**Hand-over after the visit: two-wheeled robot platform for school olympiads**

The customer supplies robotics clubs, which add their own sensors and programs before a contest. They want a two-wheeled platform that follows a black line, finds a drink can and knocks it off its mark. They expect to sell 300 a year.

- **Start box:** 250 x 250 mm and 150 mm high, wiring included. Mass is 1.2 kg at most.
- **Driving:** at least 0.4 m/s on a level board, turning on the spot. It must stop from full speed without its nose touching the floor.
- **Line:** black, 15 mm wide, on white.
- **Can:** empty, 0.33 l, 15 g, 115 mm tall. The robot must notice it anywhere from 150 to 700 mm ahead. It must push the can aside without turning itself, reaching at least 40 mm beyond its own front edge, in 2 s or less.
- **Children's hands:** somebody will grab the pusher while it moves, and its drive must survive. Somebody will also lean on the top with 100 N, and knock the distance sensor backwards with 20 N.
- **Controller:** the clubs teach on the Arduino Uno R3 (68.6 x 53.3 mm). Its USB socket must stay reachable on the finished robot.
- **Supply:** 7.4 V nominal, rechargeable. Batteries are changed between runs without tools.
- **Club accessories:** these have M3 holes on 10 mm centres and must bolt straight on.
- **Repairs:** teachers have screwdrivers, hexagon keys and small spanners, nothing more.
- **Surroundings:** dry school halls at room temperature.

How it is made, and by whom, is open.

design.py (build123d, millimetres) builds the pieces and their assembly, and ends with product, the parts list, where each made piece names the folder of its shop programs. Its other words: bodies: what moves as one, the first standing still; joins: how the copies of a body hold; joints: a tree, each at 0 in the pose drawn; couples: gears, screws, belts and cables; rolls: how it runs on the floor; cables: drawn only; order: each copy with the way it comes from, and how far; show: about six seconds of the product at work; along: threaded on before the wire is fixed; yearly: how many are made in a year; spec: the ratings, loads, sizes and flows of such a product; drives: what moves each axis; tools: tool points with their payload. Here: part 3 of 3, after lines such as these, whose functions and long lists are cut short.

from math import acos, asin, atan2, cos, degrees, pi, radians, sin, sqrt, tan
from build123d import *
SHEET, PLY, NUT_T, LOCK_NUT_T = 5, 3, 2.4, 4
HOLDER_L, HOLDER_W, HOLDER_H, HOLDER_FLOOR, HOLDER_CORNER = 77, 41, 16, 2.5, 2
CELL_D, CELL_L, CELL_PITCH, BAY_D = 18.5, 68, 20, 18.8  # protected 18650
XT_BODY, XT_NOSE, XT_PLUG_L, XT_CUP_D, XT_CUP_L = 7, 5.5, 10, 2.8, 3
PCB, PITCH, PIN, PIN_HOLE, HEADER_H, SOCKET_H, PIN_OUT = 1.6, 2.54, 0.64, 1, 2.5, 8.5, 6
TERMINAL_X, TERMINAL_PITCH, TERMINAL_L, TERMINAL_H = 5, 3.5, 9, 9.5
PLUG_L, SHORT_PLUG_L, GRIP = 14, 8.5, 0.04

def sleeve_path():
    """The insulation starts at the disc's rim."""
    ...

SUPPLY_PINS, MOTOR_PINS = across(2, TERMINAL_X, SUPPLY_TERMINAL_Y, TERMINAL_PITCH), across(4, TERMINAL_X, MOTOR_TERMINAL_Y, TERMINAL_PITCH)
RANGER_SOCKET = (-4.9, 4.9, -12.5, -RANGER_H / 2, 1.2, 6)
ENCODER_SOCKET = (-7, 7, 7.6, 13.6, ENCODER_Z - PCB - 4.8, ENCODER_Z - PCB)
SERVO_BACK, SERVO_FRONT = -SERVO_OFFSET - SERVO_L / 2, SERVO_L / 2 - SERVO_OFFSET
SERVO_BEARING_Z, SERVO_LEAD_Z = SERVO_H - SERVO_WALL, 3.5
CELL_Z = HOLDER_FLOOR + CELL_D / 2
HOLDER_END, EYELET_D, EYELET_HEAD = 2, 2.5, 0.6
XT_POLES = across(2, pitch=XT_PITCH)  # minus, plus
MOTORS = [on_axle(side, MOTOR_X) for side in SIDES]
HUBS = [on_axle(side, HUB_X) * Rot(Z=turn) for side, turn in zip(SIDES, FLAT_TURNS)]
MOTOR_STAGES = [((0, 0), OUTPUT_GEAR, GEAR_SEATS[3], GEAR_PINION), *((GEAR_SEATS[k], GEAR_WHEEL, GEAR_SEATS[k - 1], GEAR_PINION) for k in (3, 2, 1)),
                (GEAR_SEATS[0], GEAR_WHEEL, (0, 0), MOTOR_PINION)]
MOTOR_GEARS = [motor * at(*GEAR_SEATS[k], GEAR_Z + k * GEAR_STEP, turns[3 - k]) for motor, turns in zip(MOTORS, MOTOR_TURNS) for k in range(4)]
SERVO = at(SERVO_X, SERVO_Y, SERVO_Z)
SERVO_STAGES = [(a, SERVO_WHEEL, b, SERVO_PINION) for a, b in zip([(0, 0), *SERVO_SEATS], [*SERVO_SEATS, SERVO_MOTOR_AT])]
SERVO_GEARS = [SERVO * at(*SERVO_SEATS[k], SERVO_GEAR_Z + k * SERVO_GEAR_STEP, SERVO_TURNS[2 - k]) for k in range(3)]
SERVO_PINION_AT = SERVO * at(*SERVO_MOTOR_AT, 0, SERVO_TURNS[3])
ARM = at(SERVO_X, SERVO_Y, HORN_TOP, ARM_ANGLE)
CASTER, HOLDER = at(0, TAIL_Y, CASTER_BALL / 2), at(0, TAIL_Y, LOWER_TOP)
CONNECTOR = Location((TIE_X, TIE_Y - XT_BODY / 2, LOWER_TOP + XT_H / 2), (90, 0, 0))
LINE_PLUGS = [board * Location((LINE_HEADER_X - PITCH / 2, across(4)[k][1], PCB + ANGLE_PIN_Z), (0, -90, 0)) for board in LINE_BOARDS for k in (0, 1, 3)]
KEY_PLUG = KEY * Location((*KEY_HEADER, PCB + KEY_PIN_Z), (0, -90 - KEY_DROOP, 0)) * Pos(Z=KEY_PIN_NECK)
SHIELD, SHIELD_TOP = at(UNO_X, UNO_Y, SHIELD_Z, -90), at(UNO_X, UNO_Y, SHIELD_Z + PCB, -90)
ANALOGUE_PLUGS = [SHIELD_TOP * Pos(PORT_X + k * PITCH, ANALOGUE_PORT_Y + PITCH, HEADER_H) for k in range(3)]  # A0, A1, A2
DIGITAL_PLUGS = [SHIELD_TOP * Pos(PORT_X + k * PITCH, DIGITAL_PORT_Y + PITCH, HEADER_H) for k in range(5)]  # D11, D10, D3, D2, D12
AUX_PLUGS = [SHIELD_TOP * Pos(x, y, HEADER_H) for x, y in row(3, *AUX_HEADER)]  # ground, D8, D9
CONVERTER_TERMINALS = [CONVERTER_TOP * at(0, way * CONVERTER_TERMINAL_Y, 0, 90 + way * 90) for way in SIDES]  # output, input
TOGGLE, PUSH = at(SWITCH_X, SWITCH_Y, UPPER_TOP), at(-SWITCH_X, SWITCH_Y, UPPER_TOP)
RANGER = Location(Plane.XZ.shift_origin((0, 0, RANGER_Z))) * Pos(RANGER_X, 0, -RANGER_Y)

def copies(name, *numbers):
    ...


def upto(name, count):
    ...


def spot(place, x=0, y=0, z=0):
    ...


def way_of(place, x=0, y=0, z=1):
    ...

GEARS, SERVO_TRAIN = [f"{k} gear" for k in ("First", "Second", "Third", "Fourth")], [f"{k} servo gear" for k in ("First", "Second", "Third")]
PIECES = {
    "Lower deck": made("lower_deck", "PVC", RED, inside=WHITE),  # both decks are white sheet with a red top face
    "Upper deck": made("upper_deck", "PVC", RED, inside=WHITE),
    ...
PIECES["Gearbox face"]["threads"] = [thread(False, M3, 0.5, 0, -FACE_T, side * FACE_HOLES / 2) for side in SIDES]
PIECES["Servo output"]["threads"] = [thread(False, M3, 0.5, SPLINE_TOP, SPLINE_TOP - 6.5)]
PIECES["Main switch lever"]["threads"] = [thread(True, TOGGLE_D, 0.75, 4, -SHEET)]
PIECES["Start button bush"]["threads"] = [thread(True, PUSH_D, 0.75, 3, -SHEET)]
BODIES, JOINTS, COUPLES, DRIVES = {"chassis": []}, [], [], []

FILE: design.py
def hinge(name, parts, place, **more):
    BODIES[name] = parts
    JOINTS.append({"name": name, "type": "hinge", "on": "chassis", "moves": name, "at": spot(place), "axis": way_of(place), **more})


def gear_down(joint, output, followers, stages):
    """From the output back to the rotor, each pinion follows the wheel that it meshes with."""
    for (name, parts, place), (_, wheel, _, pinion) in zip(followers, stages):
        hinge(name, parts, place)
        COUPLES.append({"follows": name, "drive": joint, "ratio": -wheel / pinion, "between": [parts[0], output], "unit": True})
        joint, output = name, parts[0]


for n, hand in enumerate(("left", "right"), 1):
    hinge(f"{hand} wheel", [f"{piece}-{n}" for piece in ("Output shaft", "Hub", "Set screw", "Rim", "Tyre", "Tyre liner", "Wheel screw")], MOTORS[n - 1])
    gears = [(f"{hand} gear {k}", [f"{GEARS[k - 1]}-{n}"], MOTOR_GEARS[4 * n - 5 + k]) for k in (4, 3, 2, 1)]
    gear_down(f"{hand} wheel", f"Output shaft-{n}", [*gears, (f"{hand} rotor", [f"Rotor-{n}", f"Encoder magnet-{n}"], MOTORS[n - 1])], MOTOR_STAGES)
    DRIVES.append({"joint": f"{hand} wheel", "by": [f"Motor can-{n}", f"Rotor-{n}"], "rated": 0.09, "peak": 0.29, "speed": 700, "brake": False})
hinge("arm", ["Servo output-1", "Horn-1", "Horn screw-1", "Arm disc-1", *upto("Disc screw", 2), "Arm wire-1", "Arm sleeve-1"], ARM, range=[-5, 175])
gears = [(f"servo gear {k}", [f"{SERVO_TRAIN[k - 1]}-1"], SERVO_GEARS[k - 1]) for k in (3, 2, 1)]
gear_down("arm", "Servo output-1", [*gears, ("servo rotor", ["Servo pinion-1"], SERVO_PINION_AT)], SERVO_STAGES)
DRIVES.append({"joint": "arm", "by": ["Servo case-1", "Servo output-1"], "rated": 0.35, "peak": 1.1, "speed": 400, "brake": False})
hinge("caster ball", ["Caster ball-1"], CASTER * Rot(Y=90))  # the ball rolls every way in its cup

SHIELD_PINS = ["Six-way pins-1", *upto("Eight-way pins", 2), "Ten-way pins-1"]
SOCKETS = ["Six-way socket-1", *upto("Eight-way socket", 2), "Ten-way socket-1"]
SHIELD_PARTS = [*upto("Signal row", 2), *upto("Supply row", 2), *upto("Ground row", 2), "Servo header-1", *upto("Jumper header", 2), "Supply terminal-1", "Motor terminal-1"]
JOINS = [
    *[[part, "Motor shield-1", "solder"] for part in SHIELD_PINS + SHIELD_PARTS],
    *[[f"{part}-{n}", f"Line board-{n}", "solder"] for n in (1, 2) for part in ("Line trimmer", "Line head")],
    *[[f"Head holder-{n}", f"{part}-{n}", "glue"] for n in (1, 2) for part in ("Line board", "Line head")],
    *[[pin, f"Line board-{k // 4 + 1}", "solder"] for k, pin in enumerate(upto("Line header pin", 8))],
    # Plugs and jumpers are held by sprung contacts and pull off by hand; a three-way plug grips a pin of each row
    *[[pins_, socket, "press"] for pins_, socket in zip(SHIELD_PINS, SOCKETS)],
    *[[f"Jumper-{n}", f"Jumper header-{n}", "press"] for n in (1, 2)],
    *[[f"Single plug-{k + 1}", header, "press"] for k, header in enumerate(copies("Line header pin", 1, 2, 4, 5, 6, 8) + 3 * ["Servo header-1"])],
    *[[plug, "Supply row-1", "press"] for plug in upto("Sensor plug", 3)],
    *[[plug, "Supply row-2", "press"] for plug in upto("Short plug", 5)],
    *[["Sensor plug-4", pin, "press"] for pin in upto("Button header pin", 3)],
    ["Rangefinder plug-1", "Rangefinder socket-1", "press"], ["Battery plug-1", "Battery socket-1", "press"],
    *[[f"Encoder plug-{n}", f"Encoder socket-{n}", "press"] for n in (1, 2)],
    *[[f"Cell-{n}", "Cell holder-1", "snap"] for n in (1, 2)],
    *[["Battery fuse-1", contact, "solder"] for contact in copies("Cell contact", 1, 4)],
    ["Cable tie-1", "Battery socket-1", "tie"], ["Cable tie-1", "Lower deck-1", "tie"],
    *[[f"Tyre-{n}", f"Rim-{n}", "glue"] for n in (1, 2)],
    ["Servo pad-1", "Lower deck-1", "glue"],
    ["Arm wire-1", "Arm disc-1", "tie"],
    ["Arm sleeve-1", "Arm wire-1", "press"],  # the insulation clings to its wire and can't pass the bends
]

# ---- Electrics
# Battery rail: two protected 18650 cells in series, 7.4 V, 6 A at most, with a resettable fuse as the link between them. The holder's leads end in the XT30 socket.
#   Its plug belongs to the upper deck's harness, which is soldered on the bench. The main switch lies in the plus lead and cuts every drive.
#   Twin ferrules at the converter's input carry the rail on to the shield's supply terminal.
# Motors: a 2.6 A resettable fuse and one bridge of four MOSFETs each, from the motor terminal by the outer pair of each six-way lead.
#   D4 and D7 give the direction, D5 and D6 the pulses; while its pulse pin is low, a bridge opens and its motor coasts.
#   A bridge and its shunt lose 0.15 V at 1.8 A, so the program keeps the pulses to 70 %, a mean of 5.9 V on full cells.
#   Coasting between them, a lightly loaded motor would still run faster than on a steady 5.9 V, so the program also holds the wheels to 700 degrees/s by their encoders.
#   A comparator holds each bridge to 1.8 A (0.29 N m) forward and, by its direction pin, to 0.28 A (0.045 N m) in reverse, which also brakes the robot.
# Controller: a 0.5 A fuse of its own, a Schottky diode and a jumper lead to VIN, 6.2 to 8.1 V. The diode keeps a supply in its jack or USB socket from the drives and the cells.
# Servo rail: the converter's output terminal, by the red and brown wires of the servo's lead; the orange wire brings its pulses from D9.
#   It gives 6 V to 1 A, and to the servo's stall current of 2.5 A on full cells; on cells at 7.4 V a stalled servo gets 5.5 V.
# 5 V rail: the shield's regulator behind the 0.5 A fuse, 0.2 A, on the red header rows. It feeds both encoders (D2 and D10, D3 and D11), both line sensors (A0, A1),
#   the rangefinder (A2) and the key module (D12). The start button closes D8 to ground.
SIGNAL_WIRE, POWER_WIRE = 1.3, 1.6
INK = {"red": "#d42a30", "black": "#1a1a1c", "white": "#ececf0", "grey": "#9a9aa0", "yellow": "#e8c820", "orange": "#f09a28", "brown": "#6e3c34",
       "blue": "#1c5cd0", "teal": "#14a090", "purple": "#9a68a8", "beige": "#c4b8a8"}
CABLES = []


def end(place, x=0, y=0, z=0, way=(0, 0, 1)):
    """Where a wire leaves a plug or terminal, and which way."""
    return Vector(spot(place, x, y, z)), Vector(way_of(place, *way))


def lead(wires, route, flat, d=SIGNAL_WIRE):
    """Wires side by side along a route, at first across flat. A wire is (colour, first end, last end, further points of its own)."""
    for k, (colour, (start, out), (stop, back), *own) in enumerate(wires):
        middle, side, points = [Vector(p) for p in route], Vector(flat), [start]
        for before, here, after in zip([start, *middle], middle, [*middle[1:], middle[-1] * 2 - middle[-2]]):
            ahead = (after - before).normalized()
            side = (side - ahead * side.dot(ahead)).normalized()
            points.append(here + side * d * (k - (len(wires) - 1) / 2))
        points += [*map(Vector, own), stop]
        ways = [out, *(((b - a).normalized() + (c - b).normalized()).normalized() for a, b, c in zip(points, points[1:], points[2:])), -back]
        CABLES.append({"d": d, "finish": f"{INK[colour]} plastic", "through": [["chassis", [round(v, 2) for v in p], [round(v, 3) for v in w]] for p, w in zip(points, ways)]})


def pole(plug, way=0, length=PLUG_L):
    """Way -1 of a three-way plug is signal, 0 supply, 1 ground."""
    return end(plug, 0, way * PITCH, length)


def encoder_pole(n, k):
    return end(MOTORS[n], 2 * k - 5, ENCODER_SOCKET[3] + 2, (ENCODER_SOCKET[4] + ENCODER_SOCKET[5]) / 2, (0, 1, 0))

def shield_pole(at_pin):
    return end(SHIELD_TOP, at_pin[0] - TERMINAL_L / 2 + 3, at_pin[1], 3.5, (-1, 0, 0))


def converter_pole(n, side):
    return end(CONVERTER_TERMINALS[n], side * 2.5, -1.3, 3.3, (0, -1, 0))


def lug(switch, x):
    return end(switch, x, 0, -SHEET - 12, (0, 0, -1))


def holder_pole(way):
    """Way -1 is plus, 1 is minus."""
    return end(HOLDER, HOLDER_L / 2 + EYELET_HEAD, way * CELL_PITCH / 2, CELL_Z, (1, 0, 0))


def connector_pole(way, pole_k):
    """Way -1 is the socket's end, 1 the plug's; pole 0 is minus, 1 is plus."""
    return end(CONNECTOR, *XT_POLES[pole_k], way * ((XT_PLUG_L if way > 0 else XT_BODY) + XT_CUP_L), (0, 0, way))


def servo_pole(k):
    return end(SERVO, SERVO_FRONT + 4, k * SIGNAL_WIRE, SERVO_LEAD_Z, (1, 0, 0))


lead([(colour, pole(plug), pole(ANALOGUE_PLUGS[0], way)) for colour, plug, way in zip(("grey", "black", "white"), LINE_PLUGS[:3], (0, 1, -1))],
     [(-48, -41, 46), (-44, -34, 54.5), (-34.5, -27.5, 59), (-20, -20, 63), (-2, 4, 70), (6.5, 17, 80), (7, 19, 92), (13, 20, 104), (27.5, 20.5, 109.5), (35, 21.5, 117),
      (31.5, 21.5, 124), (17.5, 18, 125), (-11, 11.5, 132.5), (-33, 6.5, 132.5), (-41, 4, 129.5)], (1, 1, 0))
lead([(colour, pole(plug), pole(ANALOGUE_PLUGS[1], way)) for colour, plug, way in zip(("purple", "teal", "blue"), LINE_PLUGS[3:], (0, 1, -1))],
     [(42, -43, 47), (42.5, -37, 64), (40, -33, 78), (34, -31, 88), (23, -30, 92), (13, -29, 89), (6.5, -28, 83), (3.5, -22, 77), (5, -8, 74.5), (7, 5, 82), (7.5, 9.5, 95),
      (10.5, 10.5, 105.5), (24, 12, 110.5), (24.5, 13.5, 118.5), (8, 12, 129.5), (-12, 7, 131), (-32.5, 0.5, 133), (-41, 0.5, 130)], (1, -0.4, 0))
lead([(colour, end(RANGER, 2 * k, RANGER_SOCKET[2] - 2, 3.6, (0, -1, 0)), pole(ANALOGUE_PLUGS[2], way)) for colour, k, way in zip(("yellow", "black", "red"), (-1, 0, 1), (-1, 1, 0))],
     [(-41, -52.5, 88.5), (-32.5, -42, 84), (-26.5, -32.5, 76), (-25.5, -27.5, 65), (-28.5, -24, 53.5), (-38, -22, 47.5), (-48, -21.5, 50.5), (-51.5, -22.5, 60), (-48, -26, 72), (-40.5, -29.5, 82),
      (-35, -30, 92), (-29.5, -26, 105), (-31, -19, 116), (-38.5, -15, 128.5), (-42.5, -5.5, 129)], (1, 0, 0))
lead([("brown", servo_pole(-1), converter_pole(0, -1), (9.5, -9.5, 104), (17, -11, 113.5), (28, -16, 115), (36.5, -24, 110.5), (38.5, -32, 103), (33.5, -32, 97), (29, -24, 96)),
      ("red", servo_pole(0), converter_pole(0, 1), (10, -8, 105), (16.5, -10.5, 115), (28, -15.5, 116.5), (37.5, -24, 111.5), (41, -34, 103), (37, -33, 96), (33.5, -24, 95.5)),
      ("orange", servo_pole(1), pole(AUX_PLUGS[2]), (11, -11, 107), (16, -6, 121), (16.5, 0, 129.5), (8, 5, 131.5), (-1.5, 8, 129))],
     [(26.5, -45, 37), (31, -38, 42), (38, -31, 53), (44.5, -27, 62.5), (54, -25.5, 67.5), (58, -17, 65.5), (50, -11, 61), (35, -10, 61), (24, -11, 64), (13, -10, 71), (7.5, -9, 80), (8, -9, 92)], (0, 1, 0))
# At the rear the leads rise on both sides of the USB socket and leave its plug's way free.
ENCODER_ROUTES = [[(-17.5, 3, 67), (-14.5, 16, 71.5), (-8.5, 42, 73), (-4.5, 58, 75.5), (-4, 64, 92), (-3.5, 58, 113), (-15.5, 38.5, 120.5), (-25, 16.5, 123.5), (-14, 3, 124)],
                  [(17.5, 3.5, 67), (13, 15, 72), (5, 40, 71), (-1, 61, 73), (-2, 68, 92), (-2.5, 61, 115), (-6, 40, 124), (-5, 17.5, 129.5), (-11, 5, 127.5)]]
MOTOR_ROUTES = [[(-21.5, 6.5, 68.5), (-23, 18, 72), (-29, 45, 73), (-32, 60, 77), (-32.5, 67, 95), (-31.5, 61, 107)], [(21.5, 6.5, 69), (22, 16.5, 71), (2, 33, 66), (-20, 48, 71), (-27, 63, 79), (-27, 68, 95), (-25.5, 61, 107)]]
for n in range(2):
    a, b = DIGITAL_PLUGS[3 - n], DIGITAL_PLUGS[1 - n]
    ends = [pole(a, 1, SHORT_PLUG_L), pole(a, -1, SHORT_PLUG_L), pole(b, -1, SHORT_PLUG_L), pole(a, 0, SHORT_PLUG_L)]
    lead([("beige", encoder_pole(n, k + 1), last) for k, last in enumerate(ends)], ENCODER_ROUTES[n], (1, 0, 0), 1.1)
    lead([(colour, encoder_pole(n, k), shield_pole(pin)) for colour, k, pin in zip(("red", "beige"), (0, 5), MOTOR_PINS[2 * n:])], MOTOR_ROUTES[n], (1, 0, 0))
lead([(colour, pole(KEY_PLUG, way), pole(DIGITAL_PLUGS[4], way, SHORT_PLUG_L)) for colour, way in zip(("beige", "red", "black"), (-1, 0, 1))],
     [(49.5, 32, 89.6), (40, 29, 88.3), (20, 31, 88.2), (9.5, 34, 90), (5, 36, 101), (2, 33, 114), (0, 22, 121), (-1.5, 8, 123), (-4.5, 0, 127.5), (-6, -5.5, 125)], (-0.5, 1, 0), 1.1)
lead([(colour, lug(PUSH, x), pole(plug)) for colour, x, plug in zip(("brown", "orange"), (-2.5, 2.5), AUX_PLUGS)],
     [(-61.5, 55, 61.5), (-66, 42.5, 65), (-72, 30, 74), (-75.5, 24, 85), (-71, 22.5, 93), (-61, 21, 104), (-54, 18.5, 122), (-42, 17, 127), (-25, 17, 121), (-11, 14, 129)], (1, 0, 0))
lead([("red", holder_pole(-1), connector_pole(-1, 1))], [(46, 85, 41.5), (42.5, 76.5, 39)], (0, 0, 1), POWER_WIRE)
lead([("black", holder_pole(1), connector_pole(-1, 0))], [(47, 104, 40), (48, 90, 35.5), (43, 78, 33.5)], (0, 0, 1), POWER_WIRE)
lead([("red", connector_pole(1, 1), lug(TOGGLE, 2.35))], [(44, 38, 41), (52, 38.5, 48), (58, 49, 53), (61.5, 59, 59)], (1, 0, 0), POWER_WIRE)
lead([("red", lug(TOGGLE, -2.35), converter_pole(1, -1))], [(54, 62.5, 63), (42, 64.5, 63.5), (36.5, 64.5, 84), (34.5, 59.5, 95.5)], (0, 1, 0), POWER_WIRE)
lead([("black", connector_pole(1, 0), converter_pole(1, 1))], [(40, 36, 36), (40, 32.5, 46), (38.5, 43, 57), (33, 61, 67), (29, 66.5, 83), (26, 58.5, 93.5)], (1, 0, 0), POWER_WIRE)
lead([("orange", converter_pole(1, -1), shield_pole(SUPPLY_PINS[0])), ("brown", converter_pole(1, 1), shield_pole(SUPPLY_PINS[1]))],
     [(27.5, 60, 94), (12.5, 71, 102.5), (-6, 74.5, 107.5), (-22, 76, 107.5), (-37, 71.5, 107.5), (-39.5, 59.5, 109.5)], (1, 0, 0), POWER_WIRE)

# ---- Order of assembly
ABOVE, BELOW, AHEAD, BEHIND = [0, 0, 1], [0, 0, -1], [0, -1, 0], [0, 1, 0]


def put(parts, way=None, travel=30):
    return {"put": parts, **({"from": way, "travel": travel} if way else {})}


def one_by_one(parts, way, travel=20):
    return [put([part], way, travel) for part in parts]


def group(name, *steps):
    return {"group": name, "steps": list(steps)}


def gearmotor(n):
    ones = ("Gearbox face", "Gearbox cup", "Gearbox bush", "Output shaft", "Motor can", "Brush cap", "Rotor", "Encoder magnet", "Encoder board", "Encoder socket", *GEARS)
    several = {"Gearbox screw": 2, "Gear pin": 3, "Field magnet": 2, "Hall sensor": 2}
    return [f"{piece}-{n}" for piece in ones] + [f"{piece}-{count * (n - 1) + k + 1}" for piece, count in several.items() for k in range(count)]


def drive_steps(n, side):
    out = [side, 0, 0]
    return [put([f"Motor bracket-{n}"], out, 60), put(copies("Bracket screw", n, n + 2), ABOVE), put(copies("Bracket nut", n, n + 2), BELOW),
            {"put": gearmotor(n), "path": [[-side * 14, 0, 0], [0, 0, 60]]}, put(copies("Motor screw", 2 * n - 1, 2 * n), out), put([f"Encoder plug-{n}"], ABOVE)]


def wheel_steps(n, side):
    out = [side, 0, 0]
    return [put([f"Hub-{n}"], out), put([f"Set screw-{n}"], way_of(HUBS[n - 1], 1, 0, 0), 8),
            put([f"Rim-{n}", f"Tyre liner-{n}", f"Tyre-{n}"], out, 50), put([f"Wheel screw-{n}"], out)]


# Spacers and the posts' washers go onto their screw or stud before it enters the deck, so that each is located as it is put.
def small_board_steps(n, name, spacer, *steps):
    return [group(name, *steps, put([f"Sensor screw-{n}"], ABOVE, 15), put([spacer], BELOW, 15)), put([f"@{name}"], ABOVE, 15), put([f"Sensor nut-{n}"], BELOW)]


def line_steps(n):
    return small_board_steps(n, f"line sensor {n}", f"Sensor spacer-{n}", put([f"Line board-{n}"]), put([f"Line header-{n}", *upto("Line header pin", 4 * n)[-4:]], ABOVE),
                             put([f"Line trimmer-{n}"], ABOVE), put([f"Head holder-{n}"], BELOW), put([f"Line head-{n}"], BELOW),
                             *one_by_one(copies("Single plug", 3 * n - 2, 3 * n - 1, 3 * n), way_of(LINE_PLUGS[3 * n - 1])))


def skid_steps(n):
    return [group(f"skid {n}", put([f"Skid-{n}"]), put([f"Skid screw-{n}"], BELOW)), put([f"@skid {n}"], BELOW), put([f"Skid nut-{n}"], ABOVE)]


def post_steps(posts, *feet):
    """With the sheet upside down and its screws standing up: a washer, the post, and a washer on the post's stud."""
    return [put(copies("Post washer", *(k + 6 for k in feet)), BELOW), put(posts, BELOW), put(copies("Post washer", *feet), BELOW)]


ORDER = [
    put(["Lower deck-1"]), *drive_steps(1, -1), *drive_steps(2, 1),
    group("holder", put(["Cell holder-1", *upto("Cell contact", 4)]), put(["Battery fuse-1"], [-1, 0, 0], 10), put(upto("Holder screw", 2), ABOVE)), put(["@holder"], ABOVE),
    put(["Caster cup-1", "Caster ball-1"], BELOW), put(upto("Holder nut", 2), BELOW),
    put(["Battery socket-1"], ABOVE), {"put": ["Cable tie-1"], "in_place": "tied"},
    *skid_steps(1), *skid_steps(2),
    *line_steps(1), *line_steps(2),
    group("servo", put(["Servo plate-1"]),
          put(["Servo case-1", "Servo motor-1", "Servo pinion-1", *[f"{name}-1" for name in SERVO_TRAIN], "Servo output-1", "Servo bearing-1", "Servo potentiometer-1", "Servo board-1"], BELOW),
          put(upto("Servo screw", 2), BELOW, 12), put(copies("Post screw", 4, 5), ABOVE), *post_steps(upto("Servo post", 2), 5, 6)),
    put(["Servo pad-1"], ABOVE), put(["@servo"], ABOVE, 50), put(copies("Post nut", 5, 6), BELOW),
    group("upper deck", put(["Upper deck-1"]),
          group("controller", put(["Controller board-1", *SOCKETS, "USB socket-1", "Power jack-1", "Controller chip-1", "Programming header-1"]),
                put(upto("Board screw", 3), ABOVE), put(upto("Spacer", 3), BELOW)), put(["@controller"], ABOVE),
          group("converter", put(["Converter board-1", *upto("Converter terminal", 2), *upto("Converter capacitor", 2), *[f"Converter {part}-1" for part in ("display", "choke", "regulator", "trimmer", "key")]]),
                put(upto("Converter screw", 4), ABOVE), put(copies("Spacer", 4, 5, 6, 7), BELOW)), put(["@converter"], ABOVE),
          put(upto("Board nut", 7), BELOW),
          put(["Main switch-1", "Main switch lever-1"], BELOW), put(["Main switch washer-1"], ABOVE), put(["Main switch nut-1"], ABOVE),
          put(["Start button-1", "Start button bush-1", "Start button cap-1"], BELOW), put(["Start button nut-1"], ABOVE),
          *small_board_steps(3, "button", "Button spacer-1", put(["Button board-1", "Button key-1", "Button header-1", *upto("Button header pin", 3)]), put(["Sensor plug-4"], way_of(KEY_PLUG))),
          group("rangefinder", put(["Rangefinder plate-1"]), put(["Rangefinder-1", *upto("Rangefinder lens", 2), "Rangefinder board-1", "Rangefinder socket-1"], AHEAD), put(["Angle bracket-1"], AHEAD, 40),
                put(upto("Rangefinder screw", 3), AHEAD), put(upto("Rangefinder nut", 3), BEHIND, 8), put(["Rangefinder plug-1"], BELOW), put(["Angle screw-1"], ABOVE), put(["Spacer-8"], BELOW)),
          put(["@rangefinder"], ABOVE), put(upto("Post screw", 3), ABOVE), *post_steps(upto("Deck post", 4), 1, 2, 3, 4)),
    group("arm", put(["Arm wire-1"]), {"put": ["Arm sleeve-1"], "along": "Arm wire-1"}, {"put": ["Arm disc-1"], "along": "Arm wire-1"}, put(["Horn-1"], BELOW), put(upto("Disc screw", 2), ABOVE)),
    put(["@arm"], ABOVE), put(["Horn screw-1"], ABOVE),
    put(["@upper deck"], ABOVE, 60), put(upto("Post nut", 4), BELOW),
    group("shield", put(["Motor shield-1"]), *one_by_one(SHIELD_PINS, BELOW), *one_by_one(SHIELD_PARTS, ABOVE), put(upto("Jumper", 2), ABOVE)), put(["@shield"], ABOVE),
    *one_by_one([*upto("Sensor plug", 3), *upto("Short plug", 5), *copies("Single plug", 7, 8, 9)], ABOVE), put(["Battery plug-1"], AHEAD, 10),
    *wheel_steps(1, -1), *wheel_steps(2, 1),
    *[{"put": [cell], "path": [[0, 0, 19], [0, 80, 0]]} for cell in copies("Cell", 1, 2)],  # last, from behind, as they are changed
]

product = {
    "name": "Two-wheeled olympiad robot platform",
    "yearly": 300,
    "pieces": PIECES,
    "bodies": BODIES,
    "joins": JOINS,
    "joints": JOINTS,
    "couples": COUPLES,
    "drives": DRIVES,
    "rolls": {"along": AHEAD, "wheels": [["left wheel", "Tyre-1"], ["right wheel", "Tyre-2"], ["caster ball", "Caster ball-1"]]},
    "tools": [{"on": "Arm sleeve-1", "at": spot(ARM, *sleeve_path()[-3] @ 0.5), "payload_kg": 0.015}],  # an empty 0.33 l can, which is pushed and not carried
    "cables": CABLES,
    "order": ORDER,
    "show": [{"move": {"roll": 250}, "seconds": 1.6}, {"move": {"arm": 170}, "seconds": 1.4, "steady": True}, {"move": {"arm": 0}, "seconds": 1.2}, {"move": {"roll": 0}, "seconds": 1.6}],
    "spec": {"size": [226, 212, None], "volts": 7.4, "grams": 950,
             "loads": [{"on": "Upper deck-1", "newtons": 100, "way": BELOW},  # a hand leaning on it
                       {"on": "Motor shield-1", "newtons": 50, "way": BELOW},  # pushing the shield home
                       {"on": "Rangefinder-1", "newtons": 20, "way": BEHIND},  # a knock
                       {"on": "Arm sleeve-1", "newtons": 0.15, "way": BEHIND}]},  # the can
}
